Hello,

We build small robot arms for teaching labs and small workshops, sold from our catalogue. We need a hollow shaft robot joint actuator, complete with its drive electronics, because the arm has no control cabinet. We expect to fit 1,500 a year.

It must give 31 N·m continuously and 70 N·m peak, and turn at 180°/s. That carries 6.3 kg at 0.5 m, in any attitude, so the joint is tilted by the same moments. It must turn at least once each way. With power off it must hold that load. At switch-on it must know its output angle without a homing move. Lost motion 0.5 m out should stay below 0.3 mm.

Both links bolt on from the output end. The fixed link has an 80 mm register and twelve M3 screws on PCD 74, every 30°. The moving link has a 60 mm register and M3 holes on PCD 54, every 18°; four of the twenty may stay empty. Behind the fixed link nothing may be wider than 80 mm. Keep the length under 95 mm and the mass under 1.5 kg. A 16 mm harness must pass through the middle without rubbing on anything fast.

The supply is 48 V ±10%, fused, and takes back braking energy. Power and CAN run on from joint to joint. We also need RS485 for service and two separate 24 V stop loops. The arm works indoors at 5 to 40 °C, in some workshop dust. Our own cap closes the rear.

This is a middle-priced product: cost matters, but smooth motion sells the arm. We can call on machining, grinding, casting, moulding, sheet metal, printing, heat treatment, plating and electronics assembly, and we buy motors, bearings and gears from the trade.

Regards,
Arm development

The designer's answer:

**What the joint has to carry**

6.3 kg × 9.81 × 0.5 m = 31 N·m, which is the continuous torque. 180°/s is 30 rpm, so continuous output power is 31 × 3.14 = 97 W. The output bearing sees 31 N·m of tilt at rest and 70 N·m in hard starts. The 16 mm harness sets the inside and the 80 mm register the outside. Everything else is a ring between them.

**A 100:1 reduction round a hole**

| Option | Sized at these limits | Result |
|---|---|---|
| Planetary, two stages | A sun over a 21 mm shaft bore needs about 25 mm pitch diameter. At 10:1 the ring is 9 × 25 = 225 mm | Too wide |
| Planetary, four stages | Ring about 54 mm, but 0.05 mm of tooth play at 27 mm radius is 0.9 mm at 0.5 m | Too much play |
| Strain wave, size 17 | One stage, 101:1, 79.8 mm over the brim | Chosen |

The next strain wave size up, 20, scales the brim to 79.8 × 20/17 = 94 mm. The gear is rated at 31 and 70 N·m, so it sets the joint's rating with no margin.

The flexspline is fixed and the circular spline drives the output. The motor turns at 30 × 101 = 3,030 rpm. At 70% gear efficiency, plus 0.07 N·m of drag, it must give:

- continuous: 31 / (101 × 0.7) + 0.07 = 0.51 N·m
- peak: 70 / (101 × 0.7) + 0.07 = 1.06 N·m

A frameless 60 × 12 mm motor of 200 W gives 0.63 N·m rated and 1.5 N·m peak.

**Carrying tilt without covering the screw holes**

Two thin ball bearings of 60 × 78 × 10 would be 20 mm high, and their 78 mm outside would cover PCD 74. One crossed roller bearing takes tilt and thrust in a 15 mm ring that still has room for the twelve holes. Its tilting capacity is estimated at 124 N·m, still to be confirmed.

The fixed link's screws pass through bearing ring and gear brim into 9.2 mm of housing thread. At 2 kN each and friction 0.15 they hold 12 × 2,000 × 0.15 × 0.037 = 133 N·m. The moving link's sixteen screws hold 130 N·m on their 27 mm radius. The link faces are 11.5 mm apart, which leaves room for the fixed link's flange.

Four M3 screws keep the unit shut before it is in the arm. Their heads reach in to 34.25 mm radius. The housing body has 35 mm, so it gets four flats at 34 mm.

**Keeping the harness off a fast shaft**

At 3,030 rpm a 21 mm bore rubs at 3.3 m/s. A stainless tube, 18 mm inside and 20 mm outside, therefore lines the joint. It is pressed into the output flange and runs in a small bearing in the rear cover, 0.5 mm clear of the rotor.

The tube also brings the output's angle to the rear. A sensor at the output would sit in the gear's grease with its wires crossing the gear. Here one board lies between two magnetic code rings, one on the rotor and one on the tube, with a chip on each side. Both are absolute within one turn.

**Running the wave generator true**

The rotor has two bearings. The front one takes gear thrust both ways, so both its rings are clamped. The rear one floats against a wave washer. The wave generator is pressed on the shaft, and the front plate fits the gear brim with 0.01 mm of play. At nominal sizes, with all plays taken up one way, the cam is off centre by (2 × 0.005 + 0.01)/2 + (0.03 + 0.02)/2 × 12.4/28.8 = 0.021 mm.

**Holding with the power off**

A brake sized for the peak torque would need 70 N·m on the output; on the rotor it needs 70/101 = 0.69 N·m. Six springs of 10.7 N press an armature on a friction disc with mean face radii of 18.6 and 20.7 mm. At friction 0.4 that is 64 × 0.4 × 0.0393 = 1.01 N·m, or 102 N·m at the output. At a worn gap of 0.35 mm it is still 0.9 N·m. The coil gets 48 V to release and 12 V to hold, 12²/64 = 2.3 W.

The disc's hexagon has 0.05 mm of play per side. That lets the load settle about 0.1 mm at 0.5 m.

**Electronics and leads**

The power and control boards stack in the cover, 4 mm apart. The power board presses a thermal pad on an aluminium carrier, which lies on a ledge of the housing. Sockets end 0.3 to 0.45 mm inside the rear face. Motor, brake and thermistor leads pass openings in the brake, carrier and power board to their own plugs. No internal lead crosses the moving joint.

**Materials and processes at 1,500 a year**

A die-cast housing would save bar but still need every seat turned, so we cut from bar.

| Piece | Material | Process and what it asks |
|---|---|---|
| Housing, front plate | 6061-T6 | Turned, milled; centring seats open to one side for one chucking |
| Rear cover, carrier, code hubs, bearing retainer | 6061-T6 | Turned, then milled or drilled |
| Output flange | 7075-T6 | Turned, milled |
| Cable tube | Stainless 304 | Drawn tube, both seats ground in one holding |
| Rotor shaft | 42CrMo4 | Turned, seal journal hardened, ground |
| Brake body | S235 | Turned, milled, plated |
| Armature, end plate | S235 | Laser-cut from 2 mm sheet, ground to 1.5 |
| Brake disc | Phenolic laminate | Milled, both faces cut |
| Brake hub | 11SMnPb30 | Turned, hexagon milled |
| Brake spacers | Stainless 303 | Turned, ground to 3.2 mm to set the air gap |
| Brake springs | Spring steel | Coiled |
| Encoder shim | Stainless 304 | Laser-cut in a set of thicknesses |
| Thermal pad | Silicone | Die-cut |
| Three boards | FR4 | Etched, placed, reflowed |

Gear set, motor, bearings, seals, brake coil, code rings, connectors and screws are bought.

**Assembly and service**

1. Bond the stator into the housing, then fit the rotor with its front plate.
2. Lay in the flexspline and press on the wave generator while an anvil backs the shaft from the rear, so no bearing is loaded. Fit the output bearing.
3. Fit the brake from the rear, already closed and tested, then the rotor's code ring on a chosen shim.
4. Fit circular spline, flange and tube.
5. Fit carrier and encoder board, the output's code ring, the other boards and the cover.

Boards and brake come out from the rear. The gear does not come out easily, because the wave generator is a press fit.

**Check against the brief**

| Target | Verdict |
|---|---|
| 31 and 70 N·m | Torque met at the gear's ratings, no margin; motor allows 39 and 100; running at a steady 31 N·m isn't shown: at 180°/s gear and drag alone turn 0.508 × 317 − 97 = 64 W into heat, so the heat path into the links must be worked out before release, then tested |
| 180°/s | To be tested at 43 V; the motor's 200 W is rated at 3,030 rpm and 48 V |
| 6.3 kg at 0.5 m, any attitude | Torque met; bearing's tilt capacity to be tested |
| One turn each way | Met, no stops; harness twist to be tested |
| Holds with power off | Met by calculation, 0.9 N·m worn against 0.31; friction to be tested |
| Angle known at switch-on | Met within one turn; which turn it is stays open: the stored count relies on a cell, and only its socket is in the model, so a cell must be added or asked of the arm's builder |
| Lost motion below 0.3 mm | To be tested |
| Link registers and screws | Met; sixteen of twenty output places free |
| 80 mm wide, under 95 long | Met: 80 and 84.2 mm |
| Under 1.5 kg | Met at a design mass of 1.2 kg; to be weighed |
| 16 mm harness | Met, 18 mm bore |
| 48 V, CAN, RS485, two stop loops | Sockets provided; function to be tested |
| 5 to 40 °C, dust | To be tested |
| Middle price | Not costed |
| Smooth motion | Not shown; ripple of gear and motor to be measured at the output |

Weak spots: the rear windows are open and rely on the arm's cap. The first joint passes the whole arm's current through connectors rated at 15 A, which can overheat and start a fire. This is not settled: we must ask the arm's builder to fuse the supply at 15 A at most. That feeds three joints at their rated 5 A; if more must work hard at once, the power connectors must change before release. The four housing screws are not meant for working torque, so the joint must not be loaded before the fixed link is bolted on.

design.py (build123d, millimetres) builds the pieces and their assembly, and ends with product, the parts list, where each made piece names the folder of its shop programs. Its other words: bodies: what moves as one, the first standing still; joins: how the copies of a body hold; joints: a tree, each at 0 in the pose drawn; after: joints that move first; stops: copies that meet at the end of a range; couples: gears, screws, belts and cables; springs: their two ends; cables: drawn only; order: each copy with the way it comes from, and how far; show: about six seconds of the product at work; part_of: the larger machine; yearly: how many are made in a year; spec: the ratings, loads, sizes and flows of such a product; drives: what moves each axis; tools: tool points with their payload; unit: two parts of one bought reducer or screw; tolerances: datums, sizes and fits that matter, by piece. Part 1 of 2:

FILE: design.py
"""Hollow shaft robot joint actuator: 48 V frameless motor, size 17 strain wave gear, brake, two encoders and servo drive."""
from math import cos, hypot, radians, sin, sqrt

from build123d import *


# ---- Outside. Z_ sizes are heights above the rear face.
LENGTH, BORE = 84.2, 18
RING_D, BODY_D, FLANGE_D = 80, 70, 60
Z_SEAM, Z_FLATS, Z_COLLAR, Z_BRIM = 7.8, 25, 45, 54.2
Z_RING, Z_RING_TOP, Z_SPLINE, Z_FLANGE = 57.7, 72.7, 74.2, 79.2
FLATS_AF = 68
MOUNT_R, MOUNT_ANGLES = 37, range(15, 360, 30)  # fixed link, on the black ring's face: 12 x M3 on PCD 74, through ring and brim into the collar
TIE_ANGLES = range(0, 360, 90)  # housing screws, flats and flange screws
OUTPUT_R, OUTPUT_ANGLES = 27, range(0, 360, 18)  # moving link: 16 of 20 x M3 on PCD 54
LOAD_ANGLES = [a for a in OUTPUT_ANGLES if a not in TIE_ANGLES]
DISH_D, DISH_DEPTH = 49, 0.5
HEAD_SLOT_W, HEAD_SLOT_DEPTH = 6.2, 2.5
NOTCH_W, NOTCH_R = 5, 32.5
COVER_ANGLES = range(0, 360, 120)
FRONT_TURN, REAR_TURN = 18, 22  # flats from +x; the rear pieces from the flats

# ---- Fits and holes
PILOT, EASY, BOND, GRIP, BEARING_GRIP = 0.04, 0.1, 0.04, 0.05, 0.01
# Plays that centre the cam: the gear's two ground pilots, the plate in the brim, and the plate (finish-turned, H7/h7) and the rear bearing in the housing.
# With all of them taken up one way it is off by (2 x 0.005 + 0.01) / 2 + (0.03 + 0.02) / 2 x 12.4 / 28.8 = 0.021.
GEAR_PLAY, BRIM_PLAY, PLATE_PLAY, SEAT_PLAY = 0.005, 0.01, 0.03, 0.02
CLEAR = {2: 2.4, 2.5: 2.9, 3: 3.4}
PITCH = {2: 0.4, 2.5: 0.45, 3: 0.5}
HEAD_BORE = 4.2  # for M2 cap heads
DOWEL_D, DOWEL_L, REAR_DOWEL_L, DOWEL_PRESS, DOWEL_SLIP, DOWEL_DEPTH = 2.5, 6, 10, 2.48, 2.55, 3.5
TAP_DEPTH, DRILL_DEPTH = 5.6, 7  # blind M2 holes
CORD, GLAND_W, GLAND_DEPTH = 1, 1.35, 0.8  # O-rings are squeezed 20 % and fill 73 %

# ---- Strain wave gear and output bearing, size 17
RATIO = 101  # 200 teeth on the fixed flexspline, 202 on the circular spline
CAM_D, CAM_LIFT, WAVE_D, WAVE_W, Z_WAVE = 30.3, 0.21, 41.7, 6, 71.4
WAVE_RACE, WAVE_BALL, WAVE_BALLS = 1.25, 4, 23
Z_WAVE_TOP, Z_WAVE_HUB, WAVE_SEAT, WAVE_GRIP, CAM_LEAD_IN = Z_WAVE + WAVE_W, 64, (26, 6.8), 0.05, 0.3  # its seat is s6 in the cam's H7 bore
NOSE_BORE, Z_NOSE, SEAL_LEAD_IN = 24.4, 81.7, (0.5, 1.4)
FLEX_WALL, TOOTH_D, Z_TEETH = 0.3, 43.5, 71.2
BRIM_BORE, BRIM_PILOT_D = 56, 66
SPLINE_FOOT_D, SPIGOT_D, SPIGOT_H = 48, 49, 1
FLANGE_ORING, SPLINE_ORING, RING_ORING = 45, 46, 67
ROLLER_R, ROLLER_D, ROLLERS, Z_ROLLERS = 30.5, 4, 44, 63
INNER_RING_BORE, Z_INNER_RING, RING_THREAD = 45, 58.4, 7
OUTPUT_SEAL, Z_OUTPUT_SEAL = (60, 68, 4), 68.5

# ---- Rotor shaft, its bearings and seals (bore, outside, width)
# The front bearing takes the gear's thrust both ways: the wave generator is pressed home on its inner ring, and the retainer clamps its outer ring
FRONT_BEARING = (30, 37, 4)
Z_FRONT_BEARING = Z_WAVE_HUB - FRONT_BEARING[2]
REAR_BEARING, Z_REAR_BEARING = (25, 32, 4), 31.2
TUBE_BEARING, Z_TUBE_BEARING = (20, 27, 4), 0.6
SHAFT_SEAL, Z_SHAFT_SEAL, Z_JOURNAL = (28, 35, 4), 52.6, 57
Z_SHAFT, Z_WAVE_SEAT, Z_SHAFT_TOP = 25, Z_WAVE_HUB - 0.3, Z_WAVE_HUB + WAVE_SEAT[1] - 0.4
SHAFT_BORE, SHAFT_COLLAR_D, MAGNET_SEAT_D, HUB_SEAT_D = 21, 32, 26.6, 23.5
RETAINER_D, RETAINER_PITCH, RETAINER_BORE, RETAINER_H, RETAINER_RELIEF_W = 38, 0.5, 35, 3, 1
RETAINER_NOSE, RETAINER_SLOT = (36.8, 0.5), (3, 1)  # diameter and height; width and depth
TUBE_D, TUBE_PLAY, TUBE_HUB_D, Z_TUBE, Z_TUBE_TOP = TUBE_BEARING[0], 0.005, 23.4, 0.2, 82.5
WASHER_ROOM, WASHER_T, WASHER_PRELOAD, WASHER_WAVES = 0.8, 0.3, 0.15, 4

# ---- Front plate
PLATE_D, Z_PLATE, Z_WEB, Z_WEB_TOP = 68.4, 50.2, 51.8, 56.8
PLATE_RECESS_D, PLATE_BORE, PLATE_BOSS_D, Z_PLATE_BOSS = 57, 30, 40.6, Z_WAVE_HUB + RETAINER_H
BRIM_ROOM = 0.2  # over the plate's rim, so that the brim seats on the housing alone
RIM_R = 32.2  # screws and dowels of front plate and cover
PLATE_ANGLES, PLATE_DOWEL_ANGLE, Z_PLATE_SCREW = range(45, 360, 90), 20, 52
Z_GLAND = 54.7

# ---- Frameless motor, 18 slots and 20 poles
STATOR_D, STATOR_BORE, STACK, Z_STACK = 60, 38, 12, 35.8
SLOTS, POLES, TOOTH_W, YOKE, AIR_GAP, MAGNET_T = 18, 20, 3, 2.4, 0.4, 2.3
COIL_R, COIL_W, END_TURN, Z_WINDING = (20.6, 27.2), 6.8, 2.8, 32.3
THERMISTOR_D, THERMISTOR_L = 1.8, 6
Z_WALL, Z_WALL_TOP, WINDING_ROOM_D, BEARING_BOSS_D = 29.6, 31.8, 57.4, 36

# ---- Spring-applied brake
BRAKE_D, BRAKE_BORE, BRAKE_PILOT_D, BRAKE_ROOM_D = 57.6, 28.4, 47.4, 58.4
# Gap: spacers +-0.01, armature +-0.01 and disc +-0.02 leave 0.16 to 0.24 when new; the coil pulls across 0.35
Z_LEDGE, Z_POLE, BRAKE_GAP, BRAKE_PLATE_T = 27.9, 23.6, 0.2, 1.5
DISC_D, DISC_T, END_PLATE_BORE = 45.4, 1.5, 37.2
Z_ARMATURE = Z_POLE - BRAKE_GAP - BRAKE_PLATE_T
Z_DISC = Z_ARMATURE - DISC_T
Z_END_PLATE = Z_DISC - BRAKE_PLATE_T
BRAKE_COIL_R, BRAKE_COIL_DEPTH = (17.5, 22.2), 4.5
BRAKE_R, BRAKE_ANGLES, BRAKE_DOWEL_ANGLE = 25.8, range(72, 360, 120), 90  # screws that close the brake
BRAKE_MOUNT_ANGLES, BRAKE_MOUNT_SLOT_W = range(44, 360, 120), 5.2  # screws that hold it in the housing
SPRING_ANGLES = range(0, 360, 60)
SPRING_D, SPRING_WIRE, SPRING_COILS, SPRING_FREE, SPRING_HOLE, SPRING_DEPTH = 3.6, 0.5, 3, 5.2, 3.8, 3.5
SPRING_FITTED = SPRING_DEPTH + BRAKE_GAP
BRAKE_SPACER = (2.7, 4.5, Z_POLE - Z_DISC)
HEX_AF, HEX_CORNER_D, HEX_PLAY, Z_HEX_TOP, HUB_NECK_D = 26, 27.8, 0.1, 22.8, 26.6

# ---- Encoders, carrier and boards
CODE_RING, CODE_HUB_D, CODE_HUB_T, CODE_RIM = (21.5, 34.5, 1), 36.2, 0.8, 0.5
Z_MOTOR_RING, Z_OUTPUT_RING, Z_CODE_HUB, CODE_SLEEVE_D = 17.6, 13, 5.1, 23.4
Z_SET_SCREW, SET_SCREW_ANGLES, SET_SCREW_L = 6.6, (0, 90), 2
Z_MOTOR_HUB = Z_MOTOR_RING + CODE_RING[2]
Z_SHIM, SHIM = Z_MOTOR_HUB + CODE_HUB_T, (24.2, 28, 0.5)
Z_BRAKE_HUB = Z_SHIM + SHIM[2]
HUB_THREAD_D, HUB_PITCH, Z_HUB_THREAD, Z_HUB_THREAD_END, Z_HUB_PILOT = 24, 0.5, 22.9, 23.4, 24.7
SPANNER_R, SPANNER_D, SPANNER_ANGLES = 18.2, 2.5, (0, 180)
SENSOR_R = 13.5
SCREEN, SCREEN_R = (12, 8, 0.3), 14.8  # ferrite on the board behind the output's chip keeps the rotor ring's field off it
CARRIER_BORE, Z_CARRIER, Z_CARRIER_TOP = 37.2, 11.7, 14.9
BOSS_D, BOSS_H = 4.6, 0.4
CARRIER_ANGLES, Z_CARRIER_SCREW = range(35, 360, 120), 13.8
ENCODER_BOARD, Z_ENCODER = (21, 48.8, 1), Z_CARRIER_TOP + BOSS_H
ENCODER_R, ENCODER_ANGLES = 21.4, (12, 150, 270)
POWER_BOARD, CONTROL_BOARD, MEZZANINE_H = (24.8, 1.6), (28, 1.2), 4  # bore, thickness
Z_POWER_TOP = Z_CARRIER - BOSS_H
Z_POWER = Z_POWER_TOP - POWER_BOARD[1]
Z_CONTROL = Z_POWER - MEZZANINE_H - CONTROL_BOARD[1]
BOARD_R, BOARD_ANGLES, BOARD_HOLE, BOARD_DOWEL_ANGLES, BOARD_PLAY = 29.5, (50, 137, 222, 285), 2.2, (25, 168), 1
STANDOFF_AF, STANDOFF_STUD, STANDOFF_DEPTH = 4, 5, 3.4
CONTROL_GAP_Y, CONTROL_GAP_SIDE = 16.6, 6.8
PAD_R, PAD_ANGLE, PAD_T = (19, 28), 74, 0.5

# ---- Ways for the leads, and sockets (radius, angle, pins)
PHASE_ANGLE, PHASE_R, PHASE_WAY_W, PHASE_WAY_R, PHASE_NOTCH = 336, 25.3, 13.6, 23.1, (20.5, 10)
PHASE_SLOT_W, PHASE_WINDOW_R = 6, 30.4
MR30, MR30_PLUG_L, MR30_NOSE_L, MR30_TAIL, SLEEVE_D, SLEEVE_L, PHASE_PITCH = (11.5, 5.1, 9), 6.4, 5.7, 4.2, 2.6, 1.5, 3.5
MR30_HOLE, MR30_LEG, MR30_LEG_HOLE, MR30_LEG_L = 1.9, (6.5, 10), 1, 1.7
MOTOR_SOCKET_TURN, MOTOR_SOCKET_AT = 10, (20.3, 11.3)
LEAD_ANGLE, LEAD_R, LEAD_WAY_R, LEAD_WAY_W, LEAD_NOTCH_W, LEAD_WINDOW_R, WAY_CORNER = 262, 26.2, 24.2, 8, 14, 29, 2
LEAD_HOLE, LEAD_HOLE_R, LEAD_SLOT_W, LEAD_SLOT_DEPTH = 6, 25.6, 6, 2.5
LEAD_SOCKET_R, LEAD_SOCKET_DEPTH, LEAD_SOCKET_H = 18.7, 4.2, 3.4
LEAD_SOCKETS = {"Brake": (-4.8, 3), "Thermistor": (5.4, 2)}  # place along the tangent, ways: neither plug fits the other's socket
XT30, XT30_PITCH, XT30_R, XT30_ANGLE, XT30_SIDES = (10.2, 5.2, 9.4), 5, 26, 305, (3.2, -3.2)
PIN_D, PIN_L, PIN_HOLE, PIN_POCKET_DEPTH = 1.6, 3, 1.8, 1.8
POWER_POCKET, MOTOR_POCKET, MOTOR_POCKET_X = (8.4, 10), (14, 4.4), 18.8
SWITCH_POCKET = (238, 16, 26, 16)  # angle, inner and outer radius, width
MAIN_LINK, MAIN_LINK_PINS, ENCODER_LINK, LINK_WINDOW_R, LINK_WINDOW = (-18, -8.4), 30, (21.2, 180, 10), 19.2, (10, 6.6)
SIGNAL_R, SIGNAL_PITCH, SIGNAL_W, SIGNAL_H = 23.4, 1.25, 4.25, 4.05
SIGNAL_SOCKETS = {"CAN in": (75, 3), "CAN out": (105, 3), "IO": (163, 6), "STO": (199, 4), "RS485": (260, 5), "Battery": (229, 2)}

# ---- Inside of the rear cover
COVER_FLOOR, COVER_ROOM_D, COVER_BORE, COVER_SPIGOT_D, COVER_BOSS_D, Z_COVER_BOSS = 1.5, 58, 24.8, 68.4, 30, 4.1
LOBE_R, LOBE_W, LOBES = 29.8, 6.4, [(23, 107), (133, 227), (253, 347)]  # room for the boards between the notches
Z_COVER_SCREW, COVER_DOWEL_ANGLE = 9.8, 10
POWER_WINDOW, SIGNAL_WINDOW_W, WINDOW_CORNER = (11.4, 12.8), 6.2, 1.6

UP = (Align.CENTER, Align.CENTER, Align.MIN)
DOWN = (Align.CENTER, Align.CENTER, Align.MAX)


def polar(r, angles, turn=0):
    return [(r * cos(radians(a + turn)), r * sin(radians(a + turn))) for a in angles]


def turned(points, angle):
    c, s = cos(radians(angle)), sin(radians(angle))
    return [(x * c - y * s, x * s + y * c) for x, y in points]


def at(points, z):
    return Locations(*[(x, y, z) for x, y in points])


def spokes(r, angles, z=0):
    return [Rot(0, 0, a) * Pos(r, 0, z) for a in angles]


def profile(datum, *corners):
    """Half section from corners (diameter, height, "C" chamfer or "R" radius): rows of radius, z above the datum, and the arc that leads there."""
    points = [(c[0] / 2, c[1] - datum) for c in corners]
    rows = []
    for k, (r, z) in enumerate(points):
        if len(corners[k]) == 2:
            rows.append((r, z, 0))
            continue
        kind, size = corners[k][2][0], float(corners[k][2][1:])
        ways = [(a - r, b - z) for a, b in (points[k - 1], points[(k + 1) % len(points)])]
        (a, b), (c, d) = [(u / hypot(u, v), v / hypot(u, v)) for u, v in ways]
        arc = 0 if kind == "C" else size if a * d > b * c else -size
        rows += [(r + a * size, z + b * size, 0), (r + c * size, z + d * size, arc)]
    return rows


def section(rows):
    with BuildSketch(Plane.XZ) as sketch:
        with BuildLine():
            for start, end in zip(rows[-1:] + rows, rows):
                if end[2]:
                    RadiusArc(start[:2], end[:2], end[2])
                else:
                    Line(start[:2], end[:2])
        make_face()
    return sketch.sketch


def band(bore, d, z0, z1):
    return section(profile(0, (bore, z0), (d, z0), (d, z1), (bore, z1)))


def windows(*rows, z=0):
    """Rounded openings, each given by its angle, inner and outer radius, and width."""
    with BuildSketch(Plane.XY.offset(z)) as sketch:
        for angle, inner, outer, width in rows:
            with Locations(*spokes((inner + outer) / 2, [angle])):
                RectangleRounded(outer - inner, width, WAY_CORNER)
    return sketch.sketch


def lead_ways():
    """The brake's rim notches, which pass the motor plug and the thermistor's plug."""
    return windows((PHASE_ANGLE, PHASE_WAY_R, BODY_D / 2, PHASE_WAY_W), (LEAD_ANGLE, LEAD_WAY_R, BODY_D / 2, LEAD_WAY_W))


def lobes(spans, width):
    with BuildSketch() as sketch:
        for start, end in spans:
            SlotArc(Edge.make_circle(LOBE_R, start_angle=start, end_angle=end), width)
    return sketch.sketch


def rim_slots(r, angles, width, z):
    """Round-ended slots that run out through a rim."""
    with BuildSketch(Plane.XY.offset(z)) as sketch:
        with Locations(*spokes(r + 4, angles)):
            SlotCenterToCenter(8, width)
    return sketch.sketch


def oval(grow, z=0):
    """The wave generator's cam, as four tangent arcs"""
    offset = 2 * CAM_LIFT / (2 - sqrt(2))
    nose, flank = CAM_D / 2 + CAM_LIFT - offset + grow, CAM_D / 2 - CAM_LIFT + offset + grow
    x, y = offset + nose / sqrt(2), nose / sqrt(2)
    with BuildSketch(Plane.XY.offset(z)) as sketch:
        with BuildLine():
            for s in (1, -1):
                RadiusArc((s * x, -s * y), (s * x, s * y), -nose)
                RadiusArc((s * x, s * y), (-s * x, s * y), -flank)
        make_face()
    return sketch.sketch


def signal_length(pins):
    return (pins - 1) * SIGNAL_PITCH + 4.5


MR30_PINS = [(k * PHASE_PITCH, 0) for k in (-1, 0, 1)]
MR30_LEGS = [(s * MR30_LEG[0], MR30_LEG[1]) for s in (-1, 1)]
PHASE_PINS, MOTOR_SOCKET_LEGS = (turned([(MOTOR_SOCKET_AT[0] + x, MOTOR_SOCKET_AT[1] - y) for x, y in row], MOTOR_SOCKET_TURN) for row in (MR30_PINS, MR30_LEGS))
XT30_PINS = turned([(XT30_R + s * XT30_PITCH / 2, side) for side in XT30_SIDES for s in (-1, 1)], XT30_ANGLE)

# ================================================================ Housing, flange and cover
Z_BOSS_TOP = Z_REAR_BEARING + REAR_BEARING[2]
Z_WASHER = Z_REAR_BEARING - WASHER_ROOM
HOUSING = profile(
    Z_SEAM, (COVER_SPIGOT_D, Z_SEAM, "C0.2"), (BODY_D, Z_SEAM, "C0.2"), (BODY_D, Z_COLLAR),
    (RING_D, Z_COLLAR, "C0.3"), (RING_D, Z_BRIM, "C0.3"), (PLATE_D, Z_BRIM, "C0.3"), (PLATE_D, Z_PLATE),
    (STATOR_D + BOND, Z_PLATE, "C0.3"), (STATOR_D + BOND, Z_STACK), (WINDING_ROOM_D, Z_STACK), (WINDING_ROOM_D, Z_BOSS_TOP),
    (REAR_BEARING[1] + SEAT_PLAY, Z_BOSS_TOP, "C0.3"), (REAR_BEARING[1] + SEAT_PLAY, Z_WASHER), (BRAKE_BORE, Z_WASHER), (BRAKE_BORE, Z_WALL),
    (BRAKE_PILOT_D, Z_WALL), (BRAKE_PILOT_D, Z_LEDGE, "C0.3"), (BRAKE_ROOM_D, Z_LEDGE), (BRAKE_ROOM_D, Z_CARRIER_TOP, "C0.3"),
    (COVER_SPIGOT_D, Z_CARRIER_TOP))
REAR_SCREW_ANGLES = [*COVER_ANGLES, *CARRIER_ANGLES]


def make_housing():
    top, plate, ledge, seat = (z - Z_SEAM for z in (Z_BRIM, Z_PLATE, Z_LEDGE, Z_CARRIER_TOP))
    collar, wall = Z_BRIM - Z_COLLAR, Z_WALL_TOP - Z_LEDGE
    with BuildPart() as part:
        revolve(section(HOUSING))
        # room for the end turns, round the rear bearing's boss
        revolve(band(BEARING_BOSS_D, WINDING_ROOM_D, Z_WALL_TOP - Z_SEAM, Z_BOSS_TOP - Z_SEAM), mode=Mode.SUBTRACT)
        # flats that let the four housing screws in
        with Locations(*spokes(FLATS_AF / 2 + 2, TIE_ANGLES, Z_FLATS - Z_SEAM)):
            Box(4, BODY_D / 2, Z_COLLAR - Z_FLATS, align=UP, mode=Mode.SUBTRACT)
        with at(polar(MOUNT_R, MOUNT_ANGLES), top):
            Cylinder(3 / 2, collar, align=DOWN, mode=Mode.SUBTRACT)
        with at(polar(MOUNT_R, TIE_ANGLES), top):
            Cylinder(CLEAR[3] / 2, collar, align=DOWN, mode=Mode.SUBTRACT)
        # front plate
        with at(polar(RIM_R, PLATE_ANGLES), plate):
            Cylinder(2 / 2, TAP_DEPTH, align=DOWN, mode=Mode.SUBTRACT)
            Cylinder((2 - PITCH[2]) / 2, DRILL_DEPTH, align=DOWN, mode=Mode.SUBTRACT)
        with at(polar(RIM_R, [PLATE_DOWEL_ANGLE]), plate):
            Cylinder(DOWEL_PRESS / 2, DOWEL_DEPTH, align=DOWN, mode=Mode.SUBTRACT)
        # brake, and the thermistor's plug, through the middle wall
        for d, r, angles in ((2.5, BRAKE_R, BRAKE_MOUNT_ANGLES), (DOWEL_PRESS, BRAKE_R, [BRAKE_DOWEL_ANGLE]), (LEAD_HOLE, LEAD_HOLE_R, [LEAD_ANGLE])):
            with at(polar(r, angles, REAR_TURN), ledge):
                Cylinder(d / 2, wall, align=UP, mode=Mode.SUBTRACT)
        # the slot that passes the motor plug and clocks the stator by its leads
        with BuildSketch(Plane.XY.offset(ledge)):
            with Locations(*spokes(PHASE_R, [PHASE_ANGLE + REAR_TURN])):
                SlotOverall(PHASE_WAY_W, PHASE_SLOT_W, rotation=90)
        extrude(amount=wall, mode=Mode.SUBTRACT)
        # board carrier and rear cover
        with at(polar(RIM_R, REAR_SCREW_ANGLES, REAR_TURN), seat):
            Cylinder(2 / 2, TAP_DEPTH, align=UP, mode=Mode.SUBTRACT)
            Cylinder((2 - PITCH[2]) / 2, DRILL_DEPTH, align=UP, mode=Mode.SUBTRACT)
        with at(polar(RIM_R, [COVER_DOWEL_ANGLE], REAR_TURN), seat):
            Cylinder(DOWEL_PRESS / 2, DOWEL_DEPTH, align=UP, mode=Mode.SUBTRACT)
    return part.part


Z_SPIGOT = Z_FLANGE - SPIGOT_H
OUTPUT_FLANGE = profile(
    Z_SPIGOT, (TUBE_D, Z_SPIGOT, "C0.3"), (SPIGOT_D - PILOT, Z_SPIGOT, "C0.3"), (SPIGOT_D - PILOT, Z_FLANGE), (FLANGE_D, Z_FLANGE, "C0.3"),
    (FLANGE_D, LENGTH, "C0.3"), (DISH_D + 2 * DISH_DEPTH, LENGTH), (DISH_D, LENGTH - DISH_DEPTH), (BORE, LENGTH - DISH_DEPTH, "R1"),
    (BORE, Z_TUBE_TOP), (TUBE_D, Z_TUBE_TOP))
HOLE_MOUTH_D, SEAL_MOUTH = 3.8, 0.3


def make_output_flange():
    top, seal = LENGTH - Z_SPIGOT, SHAFT_SEAL[1]
    with BuildPart() as part:
        revolve(section(OUTPUT_FLANGE))
        # seat of the seal that runs on the wave generator's nose, round the tube's hub
        revolve(section(profile(0, (TUBE_HUB_D, 0), (seal + 2 * SEAL_MOUTH, 0), (seal, SEAL_MOUTH), (seal, SHAFT_SEAL[2]), (TUBE_HUB_D, SHAFT_SEAL[2]))),
                mode=Mode.SUBTRACT)
        with at(polar(OUTPUT_R, LOAD_ANGLES), top):
            CounterSinkHole(CLEAR[3] / 2, HOLE_MOUTH_D / 2, LENGTH - Z_FLANGE, 90)
        with at(polar(OUTPUT_R, TIE_ANGLES), top):
            Hole(CLEAR[3] / 2, LENGTH - Z_FLANGE)
        extrude(rim_slots(OUTPUT_R, TIE_ANGLES, HEAD_SLOT_W, top), -HEAD_SLOT_DEPTH, mode=Mode.SUBTRACT)
    return part.part


# Ground: diameter, from, to. The rear end slides in its bearing and in the code hub; the front end is pressed into the flange.
TUBE_SEATS = [(TUBE_D - TUBE_PLAY, Z_TUBE, Z_SPIGOT), (TUBE_D + GRIP, Z_SPIGOT, Z_TUBE_TOP)]


def tube_profile(run, seat, stock=0):
    run, seat, lead_in = run + stock, seat + stock, f"C{0.3 + stock / 2}"
    return profile(Z_TUBE, (BORE, Z_TUBE, "R0.3"), (run, Z_TUBE, lead_in), (run, Z_SPIGOT), (seat, Z_SPIGOT), (seat, Z_TUBE_TOP, lead_in), (BORE, Z_TUBE_TOP, "C0.1"))


def make_cable_tube():
    with BuildPart() as part:
        revolve(section(tube_profile(*(d for d, _, _ in TUBE_SEATS))))
    return part.part


# The cover carries the tube's rear bearing. Its spigot has play, so that it centres itself on the tube before its screws are tightened.
TUBE_BEARING_SEAT_D = TUBE_BEARING[1] - 2 * BEARING_GRIP
REAR_COVER = profile(
    0, (COVER_BORE, 0, "C0.2"), (BODY_D, 0, "C0.4"), (BODY_D, Z_SEAM - EASY, "C0.2"), (COVER_SPIGOT_D - EASY, Z_SEAM - EASY),
    (COVER_SPIGOT_D - EASY, Z_CARRIER, "C0.3"), (COVER_ROOM_D, Z_CARRIER, "C0.3"), (COVER_ROOM_D, Z_COVER_BOSS),
    (TUBE_BEARING_SEAT_D, Z_COVER_BOSS, "C0.3"), (TUBE_BEARING_SEAT_D, Z_TUBE_BEARING), (COVER_BORE, Z_TUBE_BEARING))
WINDOWS = [(XT30_R, XT30_ANGLE, *POWER_WINDOW)] + [(SIGNAL_R, a, SIGNAL_WINDOW_W, signal_length(n) + 1.6) for a, n in SIGNAL_SOCKETS.values()]


def make_rear_cover():
    with BuildPart() as part:
        revolve(section(REAR_COVER))
        # room for the boards, round the tube bearing's boss and between the notches
        revolve(band(COVER_BOSS_D, COVER_ROOM_D, COVER_FLOOR, Z_COVER_BOSS), mode=Mode.SUBTRACT)
        extrude(Pos(0, 0, COVER_FLOOR) * lobes(LOBES, LOBE_W), Z_CARRIER, dir=(0, 0, 1), mode=Mode.SUBTRACT)
        extrude(rim_slots(NOTCH_R, COVER_ANGLES, NOTCH_W, 0), Z_COVER_SCREW, mode=Mode.SUBTRACT)
        with BuildSketch():
            with Locations(*polar(RIM_R, COVER_ANGLES)):
                Circle(CLEAR[2] / 2)
            with Locations(*polar(RIM_R, [COVER_DOWEL_ANGLE])):
                Circle(DOWEL_SLIP / 2)
        extrude(amount=Z_CARRIER, mode=Mode.SUBTRACT)
        with BuildSketch():  # socket windows
            for r, angle, across, along in WINDOWS:
                with Locations(*spokes(r, [angle])):
                    RectangleRounded(across, along, WINDOW_CORNER)
        extrude(amount=COVER_FLOOR, mode=Mode.SUBTRACT)
    return part.part


# ================================================================ Rotor and its supports
Z_PLATE_TOP = Z_BRIM - BRIM_ROOM
# The plate walls off the grease: no hole pierces it inside the brim's O-ring
FRONT_PLATE = profile(
    Z_PLATE, (PLATE_RECESS_D, Z_PLATE, "C0.3"), (PLATE_D - PLATE_PLAY, Z_PLATE, "C0.3"), (PLATE_D - PLATE_PLAY, Z_PLATE_TOP, "C0.3"),
    (BRIM_BORE - BRIM_PLAY, Z_PLATE_TOP), (BRIM_BORE - BRIM_PLAY, Z_WEB_TOP, "C0.3"), (PLATE_BOSS_D, Z_WEB_TOP), (PLATE_BOSS_D, Z_PLATE_BOSS, "C0.3"),
    (RETAINER_D - RETAINER_PITCH, Z_PLATE_BOSS, "C0.3"), (RETAINER_D - RETAINER_PITCH, Z_WAVE_HUB), (FRONT_BEARING[1], Z_WAVE_HUB - RETAINER_PITCH / 2),
    (FRONT_BEARING[1], Z_FRONT_BEARING), (SHAFT_SEAL[1], Z_FRONT_BEARING, "C0.3"),
    (SHAFT_SEAL[1], Z_SHAFT_SEAL), (PLATE_BORE, Z_SHAFT_SEAL), (PLATE_BORE, Z_WEB), (PLATE_RECESS_D, Z_WEB))
GLAND_D = BRIM_BORE - 2 * GLAND_DEPTH


def make_front_plate():
    with BuildPart() as part:
        revolve(section(FRONT_PLATE))
        revolve(band(GLAND_D, BRIM_BORE, Z_GLAND - Z_PLATE, Z_GLAND + GLAND_W - Z_PLATE), mode=Mode.SUBTRACT)
        revolve(band(FRONT_BEARING[1], RETAINER_D, Z_WAVE_HUB - Z_PLATE, Z_PLATE_BOSS - Z_PLATE), mode=Mode.SUBTRACT)
        extrude(rim_slots(RIM_R, PLATE_ANGLES, HEAD_BORE, Z_PLATE_SCREW - Z_PLATE), Z_BRIM - Z_PLATE_SCREW, mode=Mode.SUBTRACT)
        with BuildSketch():
            with Locations(*polar(RIM_R, PLATE_ANGLES)):
                Circle(CLEAR[2] / 2)
            with Locations(*polar(RIM_R, [PLATE_DOWEL_ANGLE])):
                Circle(DOWEL_SLIP / 2)
        extrude(amount=Z_WEB_TOP - Z_PLATE, mode=Mode.SUBTRACT)
    return part.part


RETAINER = profile(
    0, (RETAINER_BORE, 0), (RETAINER_NOSE[0], 0), RETAINER_NOSE, (RETAINER_D, RETAINER_NOSE[1], "C0.3"), (RETAINER_D, RETAINER_H, "C0.3"), (RETAINER_BORE, RETAINER_H))


def make_bearing_retainer():
    width, depth = RETAINER_SLOT
    with BuildPart() as part:
        revolve(section(RETAINER))
        with Locations((0, 0, RETAINER_H)):  # for a tubular key with two lugs
            Box(PLATE_BOSS_D, width, depth, align=DOWN, mode=Mode.SUBTRACT)
    return part.part


Z_STACK_TOP = Z_STACK + STACK
Z_REAR_SEAT = Z_REAR_BEARING + EASY
# Seats that are ground in one holding: diameter, from, to
SHAFT_SEATS = [(HUB_SEAT_D + GRIP, Z_SHAFT, Z_REAR_SEAT), (REAR_BEARING[0] + BEARING_GRIP, Z_REAR_SEAT, Z_BOSS_TOP),
               (SHAFT_SEAL[0], Z_STACK_TOP, Z_JOURNAL), (FRONT_BEARING[0] + BEARING_GRIP, Z_FRONT_BEARING, Z_WAVE_SEAT),
               (WAVE_SEAT[0] + WAVE_GRIP, Z_WAVE_SEAT, Z_SHAFT_TOP)]


def shaft_profile(stock=0):
    hub, rear, seal, front, wave = (d + stock for d, _, _ in SHAFT_SEATS)
    magnets = MAGNET_SEAT_D - BOND
    return profile(
        Z_SHAFT, (SHAFT_BORE, Z_SHAFT, "C0.2"), (hub, Z_SHAFT, "C0.4"), (hub, Z_REAR_SEAT), (rear, Z_REAR_SEAT, "C0.3"), (rear, Z_BOSS_TOP),
        (magnets, Z_BOSS_TOP, "C0.2"), (magnets, Z_STACK_TOP), (seal, Z_STACK_TOP, "C0.3"), (seal, Z_JOURNAL),
        (SHAFT_COLLAR_D, Z_JOURNAL, "C0.2"), (SHAFT_COLLAR_D, Z_FRONT_BEARING, "C0.2"), (front, Z_FRONT_BEARING), (front, Z_WAVE_SEAT, "C0.3"),
        (wave, Z_WAVE_SEAT), (wave, Z_SHAFT_TOP, "C0.4"), (SHAFT_BORE, Z_SHAFT_TOP, "C0.2"))


def make_rotor_shaft():
    with BuildPart() as part:
        revolve(section(shaft_profile()))
    return part.part


# ================================================================ Brake: closed, gauged and tested on the bench, then fitted as one unit
BRAKE_BODY = profile(
    Z_POLE, (BRAKE_BORE, Z_POLE, "C0.2"), (BRAKE_D, Z_POLE, "C0.2"), (BRAKE_D, Z_LEDGE, "C0.3"), (BRAKE_PILOT_D - EASY, Z_LEDGE),
    (BRAKE_PILOT_D - EASY, Z_WALL - 0.1, "C0.3"), (BRAKE_BORE, Z_WALL - 0.1, "C0.3"))


def make_brake_body():
    flange = Z_LEDGE - Z_POLE
    with BuildPart() as part:
        revolve(section(BRAKE_BODY))
        revolve(band(2 * BRAKE_COIL_R[0], 2 * BRAKE_COIL_R[1], 0, BRAKE_COIL_DEPTH), mode=Mode.SUBTRACT)
        extrude(lead_ways(), Z_WALL - Z_POLE, mode=Mode.SUBTRACT)
        with Locations(*spokes(LEAD_WAY_R, [LEAD_ANGLE])):  # the coil's leads come out here
            Box(8, LEAD_SLOT_W, LEAD_SLOT_DEPTH, align=UP, mode=Mode.SUBTRACT)
        for d, angles, depth in ((SPRING_HOLE, SPRING_ANGLES, SPRING_DEPTH), (2.5, BRAKE_ANGLES, flange),
                                 (CLEAR[2.5], BRAKE_MOUNT_ANGLES, flange), (DOWEL_SLIP, [BRAKE_DOWEL_ANGLE], flange)):
            with at(polar(BRAKE_R, angles), 0):
                Cylinder(d / 2, depth, align=UP, mode=Mode.SUBTRACT)
    return part.part


def make_armature():
    with BuildPart() as part:
        with BuildSketch():
            Circle(BRAKE_D / 2)
            Circle(BRAKE_BORE / 2 + 0.3, mode=Mode.SUBTRACT)
            add(lead_ways(), mode=Mode.SUBTRACT)
            add(rim_slots(BRAKE_R, BRAKE_ANGLES, BRAKE_SPACER[1] + 0.2, 0), mode=Mode.SUBTRACT)
            add(rim_slots(BRAKE_R, BRAKE_MOUNT_ANGLES, BRAKE_MOUNT_SLOT_W, 0), mode=Mode.SUBTRACT)
        extrude(amount=BRAKE_PLATE_T)
    return part.part


def make_end_plate():
    with BuildPart() as part:
        with BuildSketch():
            Circle(BRAKE_D / 2)
            Circle(END_PLATE_BORE / 2, mode=Mode.SUBTRACT)
            add(lead_ways(), mode=Mode.SUBTRACT)
            add(rim_slots(BRAKE_R, BRAKE_MOUNT_ANGLES, BRAKE_MOUNT_SLOT_W, 0), mode=Mode.SUBTRACT)
            with Locations(*polar(BRAKE_R, BRAKE_ANGLES)):
                Circle(CLEAR[2.5] / 2, mode=Mode.SUBTRACT)
        extrude(amount=BRAKE_PLATE_T)
    return part.part


DISC_HOLE_CORNER = 2.5


def make_brake_disc():
    """Solid friction laminate, faced on both sides."""
    with BuildPart() as part:
        with BuildSketch() as hexagon:
            RegularPolygon((HEX_AF + HEX_PLAY) / 2, 6, major_radius=False)
            fillet(hexagon.vertices(), DISC_HOLE_CORNER)
        Cylinder(DISC_D / 2, DISC_T, align=UP)
        extrude(hexagon.sketch, DISC_T, mode=Mode.SUBTRACT)
    return part.part


# The hub stops on the rear bearing's inner ring, and passes the bores of brake and housing, so that the rotor comes out whole
BRAKE_HUB = profile(
    Z_BRAKE_HUB, (HUB_SEAT_D, Z_BRAKE_HUB), (HEX_AF - 0.4, Z_BRAKE_HUB), (HEX_CORNER_D, Z_DISC - 0.1), (HEX_CORNER_D, Z_HEX_TOP, "C0.3"),
    (HUB_NECK_D, Z_HEX_TOP), (HUB_NECK_D, Z_REAR_BEARING, "C0.2"), (HUB_SEAT_D, Z_REAR_BEARING, "C0.3"))


def make_brake_hub():
    with BuildPart() as part:
        revolve(section(BRAKE_HUB))
        with BuildSketch():
            Circle(HEX_CORNER_D)
            RegularPolygon(HEX_AF / 2, 6, major_radius=False, mode=Mode.SUBTRACT)
        extrude(amount=Z_HEX_TOP - Z_BRAKE_HUB, mode=Mode.SUBTRACT)
        Cylinder(HUB_THREAD_D / 2, Z_HUB_THREAD_END - Z_BRAKE_HUB, align=UP, mode=Mode.SUBTRACT)
    return part.part


def make_ring(bore, d, height):
    with BuildPart() as part:
        revolve(band(bore, d, 0, height))
    return part.part


def make_brake_spring():
    return make_ring(SPRING_D - 2 * SPRING_WIRE, SPRING_D, SPRING_FITTED)


def spacer_profile(stock=0):
    (bore, d, height), edge = BRAKE_SPACER, f"C{0.15 + stock}"
    return profile(0, (bore, -stock), (d, -stock, edge), (d, height + stock, edge), (bore, height + stock))


def make_brake_spacer():
    with BuildPart() as part:
        revolve(section(spacer_profile()))
    return part.part


# ================================================================ Encoders and drive
# The output's hub slides on the tube to a depth gauge on the carrier, which sets its ring 0.4 off the chip; two set screws hold it
CODE_HUB = profile(
    Z_CODE_HUB, (TUBE_D, Z_CODE_HUB, "C0.2"), (CODE_SLEEVE_D, Z_CODE_HUB, "C0.2"), (CODE_SLEEVE_D, Z_OUTPUT_RING - CODE_HUB_T),
    (CODE_HUB_D, Z_OUTPUT_RING - CODE_HUB_T, "C0.2"), (CODE_HUB_D, Z_OUTPUT_RING + CODE_RIM, "C0.2"), (CODE_RING[1] + BOND, Z_OUTPUT_RING + CODE_RIM),
    (CODE_RING[1] + BOND, Z_OUTPUT_RING), (TUBE_D, Z_OUTPUT_RING, "C0.3"))


def make_code_hub():
    with BuildPart() as part:
        revolve(section(CODE_HUB))
        with Locations(*spokes(TUBE_D / 2, SET_SCREW_ANGLES, Z_SET_SCREW - Z_CODE_HUB)):
            Cylinder(2 / 2, 3 * SET_SCREW_L, rotation=(0, 90, 0), mode=Mode.SUBTRACT)
    return part.part


# The rotor's hub is centred in the brake hub's bore and screwed against a shim of 0.2 to 0.8, chosen to set its ring 0.4 off the chip.
# The locked thread carries only the inertia of hub and ring: 0.05 N m when the brake falls.
Z_ROTOR_HUB, HUB_RELIEF_D, Z_HUB_RELIEF = Z_MOTOR_HUB - CODE_RIM, HUB_THREAD_D - 0.7, Z_SHIM + 1.2
ROTOR_CODE_HUB = profile(
    Z_ROTOR_HUB, (CODE_RING[1] + BOND, Z_ROTOR_HUB), (CODE_HUB_D, Z_ROTOR_HUB, "C0.2"), (CODE_HUB_D, Z_SHIM, "C0.2"), (HUB_THREAD_D, Z_SHIM),
    (HUB_THREAD_D, Z_HUB_THREAD - 0.3), (HUB_SEAT_D - SEAT_PLAY, Z_HUB_THREAD), (HUB_SEAT_D - SEAT_PLAY, Z_HUB_PILOT, "C0.3"),
    (SHAFT_BORE, Z_HUB_PILOT, "C0.2"), (SHAFT_BORE, Z_MOTOR_HUB), (CODE_RING[1] + BOND, Z_MOTOR_HUB))


def make_rotor_code_hub():
    with BuildPart() as part:
        revolve(section(ROTOR_CODE_HUB))
        revolve(band(HUB_RELIEF_D, CODE_HUB_D, Z_SHIM - Z_ROTOR_HUB, Z_HUB_RELIEF - Z_ROTOR_HUB), mode=Mode.SUBTRACT)
        with at(polar(SPANNER_R, SPANNER_ANGLES), 0):  # for a key with two lugs
            Cylinder(SPANNER_D / 2, Z_SHIM - Z_ROTOR_HUB, align=UP, mode=Mode.SUBTRACT)
    return part.part


def make_encoder_shim():
    return make_ring(*SHIM)


CARRIER_D = COVER_SPIGOT_D - EASY
CARRIER_WINDOWS = [(PHASE_ANGLE, PHASE_NOTCH[0], PHASE_WINDOW_R, PHASE_WAY_W), (LEAD_ANGLE, LEAD_WAY_R, LEAD_WINDOW_R, LEAD_NOTCH_W)]


def make_board_carrier():
    """It lies on a ledge of the housing, which takes the power stage's heat."""
    top = Z_CARRIER_TOP - Z_CARRIER
    with BuildPart() as part:
        revolve(section(profile(0, (CARRIER_BORE, 0), (CARRIER_D, 0), (CARRIER_D, top, "C0.3"), (CARRIER_BORE, top))))
        with at(polar(BOARD_R, BOARD_ANGLES), 0):
            Cylinder(BOSS_D / 2, BOSS_H, align=DOWN)
        with at(polar(ENCODER_R, ENCODER_ANGLES), top):
            Cylinder(BOSS_D / 2, BOSS_H, align=UP)
        with BuildSketch(Plane.XY.offset(-BOSS_H)):
            add(windows(*CARRIER_WINDOWS))
            with Locations(*spokes(LINK_WINDOW_R, [ENCODER_LINK[1]])):
                RectangleRounded(*LINK_WINDOW, WINDOW_CORNER)
            for d, places in ((2, polar(BOARD_R, BOARD_ANGLES) + polar(ENCODER_R, ENCODER_ANGLES)), (CLEAR[2], polar(RIM_R, REAR_SCREW_ANGLES)),
                              (DOWEL_SLIP, polar(RIM_R, [COVER_DOWEL_ANGLE])), (DOWEL_PRESS, polar(BOARD_R, BOARD_DOWEL_ANGLES))):
                with Locations(*places):
                    Circle(d / 2)
        extrude(amount=top + 2 * BOSS_H, mode=Mode.SUBTRACT)
        extrude(rim_slots(RIM_R, CARRIER_ANGLES, HEAD_BORE, 0), Z_CARRIER_SCREW - Z_CARRIER, mode=Mode.SUBTRACT)
        with BuildSketch():  # clears the brake's switches, and the solder pins of the power sockets and the motor socket
            add(windows(SWITCH_POCKET))
            with Locations(*spokes(XT30_R, [XT30_ANGLE])):
                RectangleRounded(*POWER_POCKET, WINDOW_CORNER)
            with Locations(Rot(0, 0, MOTOR_SOCKET_TURN) * Pos(MOTOR_POCKET_X, MOTOR_SOCKET_AT[1])):
                RectangleRounded(*MOTOR_POCKET, WINDOW_CORNER)
        extrude(amount=PIN_POCKET_DEPTH, mode=Mode.SUBTRACT)
    return part.part


def make_thermal_pad():
    with BuildPart() as part:
        with BuildSketch():
            Circle(PAD_R[1])
            Circle(PAD_R[0], mode=Mode.SUBTRACT)
            Polygon((0, 0), *polar(2 * PAD_R[1], (-PAD_ANGLE / 2, PAD_ANGLE / 2), 90), align=None, mode=Mode.INTERSECT)
        extrude(amount=PAD_T)
    return part.part


def make_encoder_board():
    bore, d, thickness = ENCODER_BOARD
    with BuildPart() as part:
        with BuildSketch():
            Circle(d / 2)
            Circle(bore / 2, mode=Mode.SUBTRACT)
            add(windows((PHASE_ANGLE, PHASE_NOTCH[0], BODY_D / 2, d)), mode=Mode.SUBTRACT)
            with Locations(*polar(ENCODER_R, ENCODER_ANGLES)):
                Circle(BOARD_HOLE / 2, mode=Mode.SUBTRACT)
        extrude(amount=thickness)
    return part.part


def board_blank(bore):
    """The drive boards fill the cover's room; their third lobe lies between the two lead notches."""
    d = COVER_ROOM_D - BOARD_PLAY
    with BuildSketch() as sketch:
        Circle(d / 2)
        add(lobes([*LOBES[:2], (LEAD_ANGLE, PHASE_ANGLE)], LOBE_W - BOARD_PLAY))
        fillet([v for v in sketch.vertices() if abs(hypot(v.X, v.Y) - d / 2) < 0.01 and abs(v.Y) > 1], 1)
        Circle(bore / 2, mode=Mode.SUBTRACT)
        with Locations(*polar(BOARD_R, BOARD_ANGLES)):
            Circle(BOARD_HOLE / 2, mode=Mode.SUBTRACT)
    return sketch.sketch


def make_power_board():
    bore, thickness = POWER_BOARD
    with BuildPart() as part:
        with BuildSketch():
            add(board_blank(bore))
            add(windows((PHASE_ANGLE, PHASE_NOTCH[0], BODY_D / 2, PHASE_NOTCH[1]), (LEAD_ANGLE, LEAD_WAY_R, BODY_D / 2, LEAD_NOTCH_W)), mode=Mode.SUBTRACT)
            for d, places in ((DOWEL_SLIP, polar(BOARD_R, BOARD_DOWEL_ANGLES)), (PIN_HOLE, XT30_PINS), (MR30_HOLE, PHASE_PINS), (MR30_LEG_HOLE, MOTOR_SOCKET_LEGS)):
                with Locations(*places):
                    Circle(d / 2, mode=Mode.SUBTRACT)
        extrude(amount=thickness)
    return part.part


def make_control_board():
    bore, thickness = CONTROL_BOARD
    with BuildPart() as part:
        with BuildSketch():
            add(board_blank(bore))
            # room for the power sockets and the motor plug
            beside = turned([(0, -CONTROL_GAP_SIDE), (BODY_D, -CONTROL_GAP_SIDE)], XT30_ANGLE)
            Polygon(*beside, (BODY_D, CONTROL_GAP_Y), (bore / 2, CONTROL_GAP_Y), (0, 0), align=None, mode=Mode.SUBTRACT)
        extrude(amount=thickness)
    return part.part


# ================================================================ Bought: gear set and output bearing
FLEX_BORE = WAVE_D + 2 * CAM_LIFT + 0.04


def gland(oring, z):
    return band(oring - 0.1, oring + 2 * GLAND_W, z, z + GLAND_DEPTH)


def make_flexspline():
    outside, top = FLEX_BORE + 2 * FLEX_WALL, Z_WAVE_TOP + 0.2
    with BuildPart() as part:
        revolve(section(profile(
            Z_BRIM, (BRIM_BORE, Z_BRIM, "C0.4"), (RING_D - 0.2, Z_BRIM, "C0.3"), (RING_D - 0.2, Z_RING, "C0.5"), (BRIM_PILOT_D - GEAR_PLAY, Z_RING),
            (BRIM_PILOT_D - GEAR_PLAY, Z_RING + 0.9, "C0.3"), (BRIM_PILOT_D - 3, Z_RING + 0.9), (BRIM_PILOT_D - 3, Z_RING), (outside, Z_RING, "R1.2"),
            (outside, Z_TEETH - 1), (TOOTH_D, Z_TEETH), (TOOTH_D, top, "C0.2"), (FLEX_BORE, top),
            (FLEX_BORE, Z_RING - FLEX_WALL, "R1.5"), (BRIM_BORE, Z_RING - FLEX_WALL))))
        revolve(gland(RING_ORING, Z_RING - Z_BRIM - GLAND_DEPTH), mode=Mode.SUBTRACT)
        with at(polar(MOUNT_R, [*MOUNT_ANGLES, *TIE_ANGLES]), 0):
            Cylinder(CLEAR[3] / 2, Z_RING - Z_BRIM, align=UP, mode=Mode.SUBTRACT)
    return part.part


def make_circular_spline():
    bore, floor = TOOTH_D + 0.1, Z_SPIGOT - 0.05
    with BuildPart() as part:
        revolve(section(profile(
            Z_TEETH, (bore, Z_TEETH, "C0.3"), (SPLINE_FOOT_D - GEAR_PLAY, Z_TEETH, "C0.3"), (SPLINE_FOOT_D - GEAR_PLAY, Z_SPLINE), (FLANGE_D, Z_SPLINE, "C0.4"),
            (FLANGE_D, Z_FLANGE, "C0.2"), (SPIGOT_D, Z_FLANGE, "C0.2"), (SPIGOT_D, floor), (bore, floor))))
        revolve(gland(FLANGE_ORING, Z_SPIGOT - GLAND_DEPTH - Z_TEETH), mode=Mode.SUBTRACT)
        with at(polar(OUTPUT_R, OUTPUT_ANGLES), Z_SPLINE - Z_TEETH):
            Cylinder(CLEAR[3] / 2, Z_FLANGE - Z_SPLINE, align=UP, mode=Mode.SUBTRACT)
    return part.part

def make_wave_generator():
    """The gear's own hollow cam, matched to its splines: cam, seat and seal journal are hardened and ground together."""
    (seat, depth), nose = WAVE_SEAT, SHAFT_SEAL[0]
    with BuildPart() as part:
        extrude(oval(BEARING_GRIP, Z_WAVE - Z_WAVE_HUB), WAVE_W)
        chamfer(part.faces().sort_by(Axis.Z)[-1].edges(), CAM_LEAD_IN)
        revolve(section(profile(
            Z_WAVE_HUB, (seat, Z_WAVE_HUB, "C0.4"), (SHAFT_COLLAR_D, Z_WAVE_HUB, "C0.2"), (SHAFT_COLLAR_D, Z_WAVE), (nose, Z_WAVE),
            (nose, Z_NOSE - SEAL_LEAD_IN[1]), (nose - 2 * SEAL_LEAD_IN[0], Z_NOSE), (NOSE_BORE, Z_NOSE, "C0.3"), (NOSE_BORE, Z_WAVE_TOP),
            (SHAFT_BORE, Z_WAVE_TOP), (SHAFT_BORE, Z_WAVE_HUB + depth), (seat, Z_WAVE_HUB + depth))))
        Hole(SHAFT_BORE / 2)
    return part.part


def make_wave_bearing():
    """The flexible bearing as the cam bends it; its shape turns with the rotor."""
    depth = (WAVE_D - CAM_D) / 2
    with BuildPart() as part:
        for inner in (0, depth - WAVE_RACE):
            with BuildSketch():
                add(oval(inner + WAVE_RACE))
                add(oval(inner), mode=Mode.SUBTRACT)
            extrude(amount=WAVE_W)
        angles = [k * 360 / WAVE_BALLS for k in range(WAVE_BALLS)]
        with Locations(*[spokes((CAM_D + depth) / 2 + CAM_LIFT * cos(radians(2 * a)), [a], WAVE_W / 2)[0] for a in angles]):
            Sphere(WAVE_BALL / 2, rotation=(0, 0, 90))
    return part.part


VEE = ROLLER_D * sqrt(2) / 2 + 0.04  # half the diagonal of the raceway


def raceway(datum):
    d = 2 * ROLLER_R
    return section(profile(datum, (d - 2 * VEE, Z_ROLLERS), (d, Z_ROLLERS - VEE), (d + 2 * VEE, Z_ROLLERS), (d, Z_ROLLERS + VEE)))


def make_outer_ring():
    bore, height = 4 * ROLLER_R - FLANGE_D, Z_RING_TOP - Z_RING
    with BuildPart() as part:
        revolve(section(profile(
            Z_RING, (BRIM_PILOT_D, Z_RING, "C0.3"), (RING_D, Z_RING, "C0.3"), (RING_D, Z_RING_TOP, "C0.3"), (OUTPUT_SEAL[1], Z_RING_TOP, "C0.3"),
            (OUTPUT_SEAL[1], Z_OUTPUT_SEAL), (bore, Z_OUTPUT_SEAL), (bore, Z_RING + 1), (BRIM_PILOT_D, Z_RING + 1))))
        revolve(raceway(Z_RING), mode=Mode.SUBTRACT)
        with at(polar(MOUNT_R, MOUNT_ANGLES), 0):
            Cylinder(CLEAR[3] / 2, height, align=UP, mode=Mode.SUBTRACT)
        with at(polar(MOUNT_R, TIE_ANGLES), 0):
            Cylinder(3 / 2, RING_THREAD, align=UP, mode=Mode.SUBTRACT)
    return part.part


def make_inner_ring():
    with BuildPart() as part:
        revolve(section(profile(
            Z_INNER_RING, (INNER_RING_BORE, Z_INNER_RING, "C0.8"), (FLANGE_D, Z_INNER_RING, "C0.3"), (FLANGE_D, Z_SPLINE, "C0.3"),
            (SPLINE_FOOT_D, Z_SPLINE, "C0.3"), (SPLINE_FOOT_D, Z_TEETH - GLAND_DEPTH), (INNER_RING_BORE, Z_TEETH - GLAND_DEPTH))))
        revolve(raceway(Z_INNER_RING), mode=Mode.SUBTRACT)
        with at(polar(OUTPUT_R, OUTPUT_ANGLES), Z_SPLINE - Z_INNER_RING):
            Cylinder(3 / 2, RING_THREAD, align=DOWN, mode=Mode.SUBTRACT)
    return part.part


def make_crossed_rollers():
    with BuildPart() as part:
        revolve(band(2 * ROLLER_R - 0.8, 2 * ROLLER_R + 0.8, -0.4, 0.4))
        with Locations(*[p * Rot(0, 45 if k % 2 else -45, 0) for k, p in enumerate(PolarLocations(ROLLER_R, ROLLERS, 2))]):
            Cylinder(ROLLER_D / 2, ROLLER_D - 0.2)
    return part.part


# ================================================================ Bought: motor, coil, bearings, seals
def make_stator_core():
    with BuildPart() as part:
        with BuildSketch():
            Circle(STATOR_D / 2)
            Circle(STATOR_D / 2 - YOKE, mode=Mode.SUBTRACT)
            with PolarLocations((STATOR_D + STATOR_BORE) / 4 - 1, SLOTS, 180 / SLOTS):
                Rectangle((STATOR_D - STATOR_BORE) / 2, TOOTH_W)
            with PolarLocations(STATOR_BORE / 2, SLOTS, 180 / SLOTS):
                Rectangle(2, TOOTH_W + 2.2)
            Circle(STATOR_BORE / 2, mode=Mode.SUBTRACT)
        extrude(amount=STACK)
    return part.part


def make_stator_winding():
    """Tooth coils on their connection ring."""
    middle, inner, outer = Z_STACK + STACK / 2 - Z_WINDING, *COIL_R
    with BuildPart() as part:
        revolve(band(2 * inner + 2, 2 * outer + 2, 0, 0.8))
        with BuildSketch(Plane.YZ.offset(inner).shift_origin((inner, 0, middle))) as coil:
            RectangleRounded(COIL_W, STACK + 2 * END_TURN, END_TURN - 0.3)
            Rectangle(TOOTH_W, STACK, mode=Mode.SUBTRACT)
        one = extrude(coil.sketch, outer - inner, mode=Mode.PRIVATE)
        with PolarLocations(0, SLOTS, 180 / SLOTS):
            add(one)
        with Locations((LEAD_R, 0, 0)):
            Cylinder(THERMISTOR_D / 2 + 0.02, THERMISTOR_L, align=UP, mode=Mode.SUBTRACT)
    return part.part


def make_magnet_rotor():
    outside = STATOR_BORE / 2 - AIR_GAP
    with BuildPart() as part:
        with BuildSketch():
            Circle(outside)
            with PolarLocations(outside, POLES):
                Rectangle(2 * MAGNET_T, 0.8, mode=Mode.SUBTRACT)
            Circle(MAGNET_SEAT_D / 2, mode=Mode.SUBTRACT)
        extrude(amount=STACK)
    return part.part


def make_thermistor():
    with BuildPart() as part:
        Cylinder(THERMISTOR_D / 2, THERMISTOR_L, align=UP)
        fillet(part.edges().sort_by(Axis.Z)[-1], 0.6)
    return part.part


BALL_D = 2


def make_bearing_inner(bore, d, width):
    rim = bore + 0.3 * (d - bore)
    with BuildPart() as part:
        revolve(section(profile(0, (bore, 0, "C0.2"), (rim, 0), (rim, width), (bore, width, "C0.2"))))
        with Locations((0, 0, width / 2)):
            Torus((bore + d) / 4, BALL_D / 2 + 0.03, mode=Mode.SUBTRACT)
    return part.part


def make_bearing_outer(bore, d, width):
    lip, rim = bore + 0.3 * (d - bore) + 0.1, d - 0.3 * (d - bore)
    with BuildPart() as part:
        revolve(section(profile(0, (rim, 0), (d, 0, "C0.2"), (d, width, "C0.2"), (rim, width),
                                (rim, width - 0.3), (lip, width - 0.3), (lip, 0.3), (rim, 0.3))))
        with Locations((0, 0, width / 2)):
            Torus((bore + d) / 4, BALL_D / 2)
    return part.part


def make_lip_seal(bore, d, width):
    """Radial shaft seal, its open side at z = 0."""
    with BuildPart() as part:
        revolve(section(profile(
            0, (d - 1.6, 0), (d, 0, "C0.3"), (d, width, "C0.2"), (d - 2.6, width), (d - 3, width - 0.3), (bore + 2, width - 0.3), (bore + 1.6, width),
            (bore + 0.1, width), (bore + 0.8, width - 1.2), (bore, 1.3), (bore, 1), (bore + 0.8, 0.4), (bore + 2, 0.4), (bore + 2, width - 1.2), (d - 1.6, width - 1.2))))
    return part.part


def make_oring(bore):
    with BuildPart() as part:
        Torus((bore + CORD) / 2, CORD / 2)
    return part.part


def make_wave_washer():
    rise = (WASHER_ROOM + WASHER_PRELOAD - WASHER_T) / 2
    rims = [Edge.make_spline([Vector(*polar(r, [a])[0], rise * (1 - cos(radians(WASHER_WAVES * a)))) for a in range(0, 360, 15)], periodic=True)
            for r in (REAR_BEARING[1] / 2 - 1.6, REAR_BEARING[1] / 2 - 0.15)]
    with BuildPart() as part:
        add(Solid.extrude(Face.make_surface_from_curves(*rims), (0, 0, WASHER_T)))
    return part.part


def make_encoder_screen():
    with BuildPart() as part:
        Box(*SCREEN, align=UP)
    return part.part


# ================================================================ Bought: plugs and sockets, standing on their boards at z = 0
def make_power_socket():
    length, width, height = XT30
    with BuildPart() as part:
        with BuildSketch() as body:
            Rectangle(length, width)
            chamfer(body.vertices().group_by(Axis.X)[0], 1.4)
        extrude(amount=height)
        with BuildSketch(Plane.XY.offset(height)) as mouth:
            Rectangle(length - 1.2, width - 1.2)
            chamfer(mouth.vertices().group_by(Axis.X)[0], 1.05)
        extrude(amount=-6, mode=Mode.SUBTRACT)
        with at([(-XT30_PITCH / 2, 0), (XT30_PITCH / 2, 0)], 0):
            Cylinder(PIN_D / 2, PIN_L, align=DOWN)
            Cylinder(1, height - 1, align=UP)
    return part.part


MR30_MOUTH_Y = MR30_TAIL + MR30[2]


def mr30_face(y):
    """Across the lying connector; its normal points to +y."""
    return Plane((0, y, MR30[1] / 2), x_dir=(-1, 0, 0), z_dir=(0, 1, 0))


def keyed_outline(shrink, y):
    with BuildSketch(mr30_face(y)) as sketch:
        Rectangle(MR30[0] - 2 * shrink, MR30[1] - 2 * shrink)
        chamfer(sketch.vertices().group_by(Axis.Y)[-1], 1.6 - 0.6 * shrink)
        fillet(sketch.vertices().group_by(Axis.Y)[0], 1.6 - shrink)
    return sketch.sketch


def contacts(d, y):
    with BuildSketch(mr30_face(y)) as sketch:
        with Locations(*MR30_PINS):
            Circle(d / 2)
    return sketch.sketch


def make_motor_socket():
    """Side entry: the pins stand at y = 0, and the mouth faces +y."""
    with BuildPart() as part:
        extrude(keyed_outline(0, MR30_TAIL), MR30[2])
        extrude(keyed_outline(0.6, MR30_MOUTH_Y), -MR30_NOSE_L - 0.3, mode=Mode.SUBTRACT)
        extrude(contacts(2, -1), MR30_MOUTH_Y)
        with at(MR30_PINS, MR30[1] / 2):
            Cylinder(PIN_D / 2, MR30[1] / 2 + PIN_L, align=DOWN)
        with at(MR30_LEGS, 0.6):  # two legs take the plug's force off the pins
            Box(2, 2, 1.4, align=UP)
            Cylinder(0.4, 0.6 + MR30_LEG_L, align=DOWN)
    return part.part


def make_motor_plug():
    with BuildPart() as part:
        extrude(keyed_outline(0, 0), MR30_PLUG_L)
        extrude(keyed_outline(0.65, 0), -MR30_NOSE_L)
        extrude(contacts(1.98, 0), -MR30_NOSE_L, mode=Mode.SUBTRACT)
        extrude(contacts(SLEEVE_D, MR30_PLUG_L), SLEEVE_L)  # insulating sleeves
    return part.part


def make_signal_socket(pins):
    length = signal_length(pins)
    with BuildPart() as part:
        Box(SIGNAL_W, length, SIGNAL_H, align=UP)
        with Locations((0.3, 0, SIGNAL_H)):
            Box(SIGNAL_W - 1.6, length - 1.6, SIGNAL_H - 0.8, align=DOWN, mode=Mode.SUBTRACT)
        with Locations((-SIGNAL_W / 2, 0, SIGNAL_H)):  # the latch's keyway
            Box(2.4, length - 3.6, 1, align=DOWN, mode=Mode.SUBTRACT)
        with at([(0.5, (k - (pins - 1) / 2) * SIGNAL_PITCH) for k in range(pins)], 0):
            Box(0.6, 0.25, SIGNAL_H - 0.8, align=UP)
    return part.part
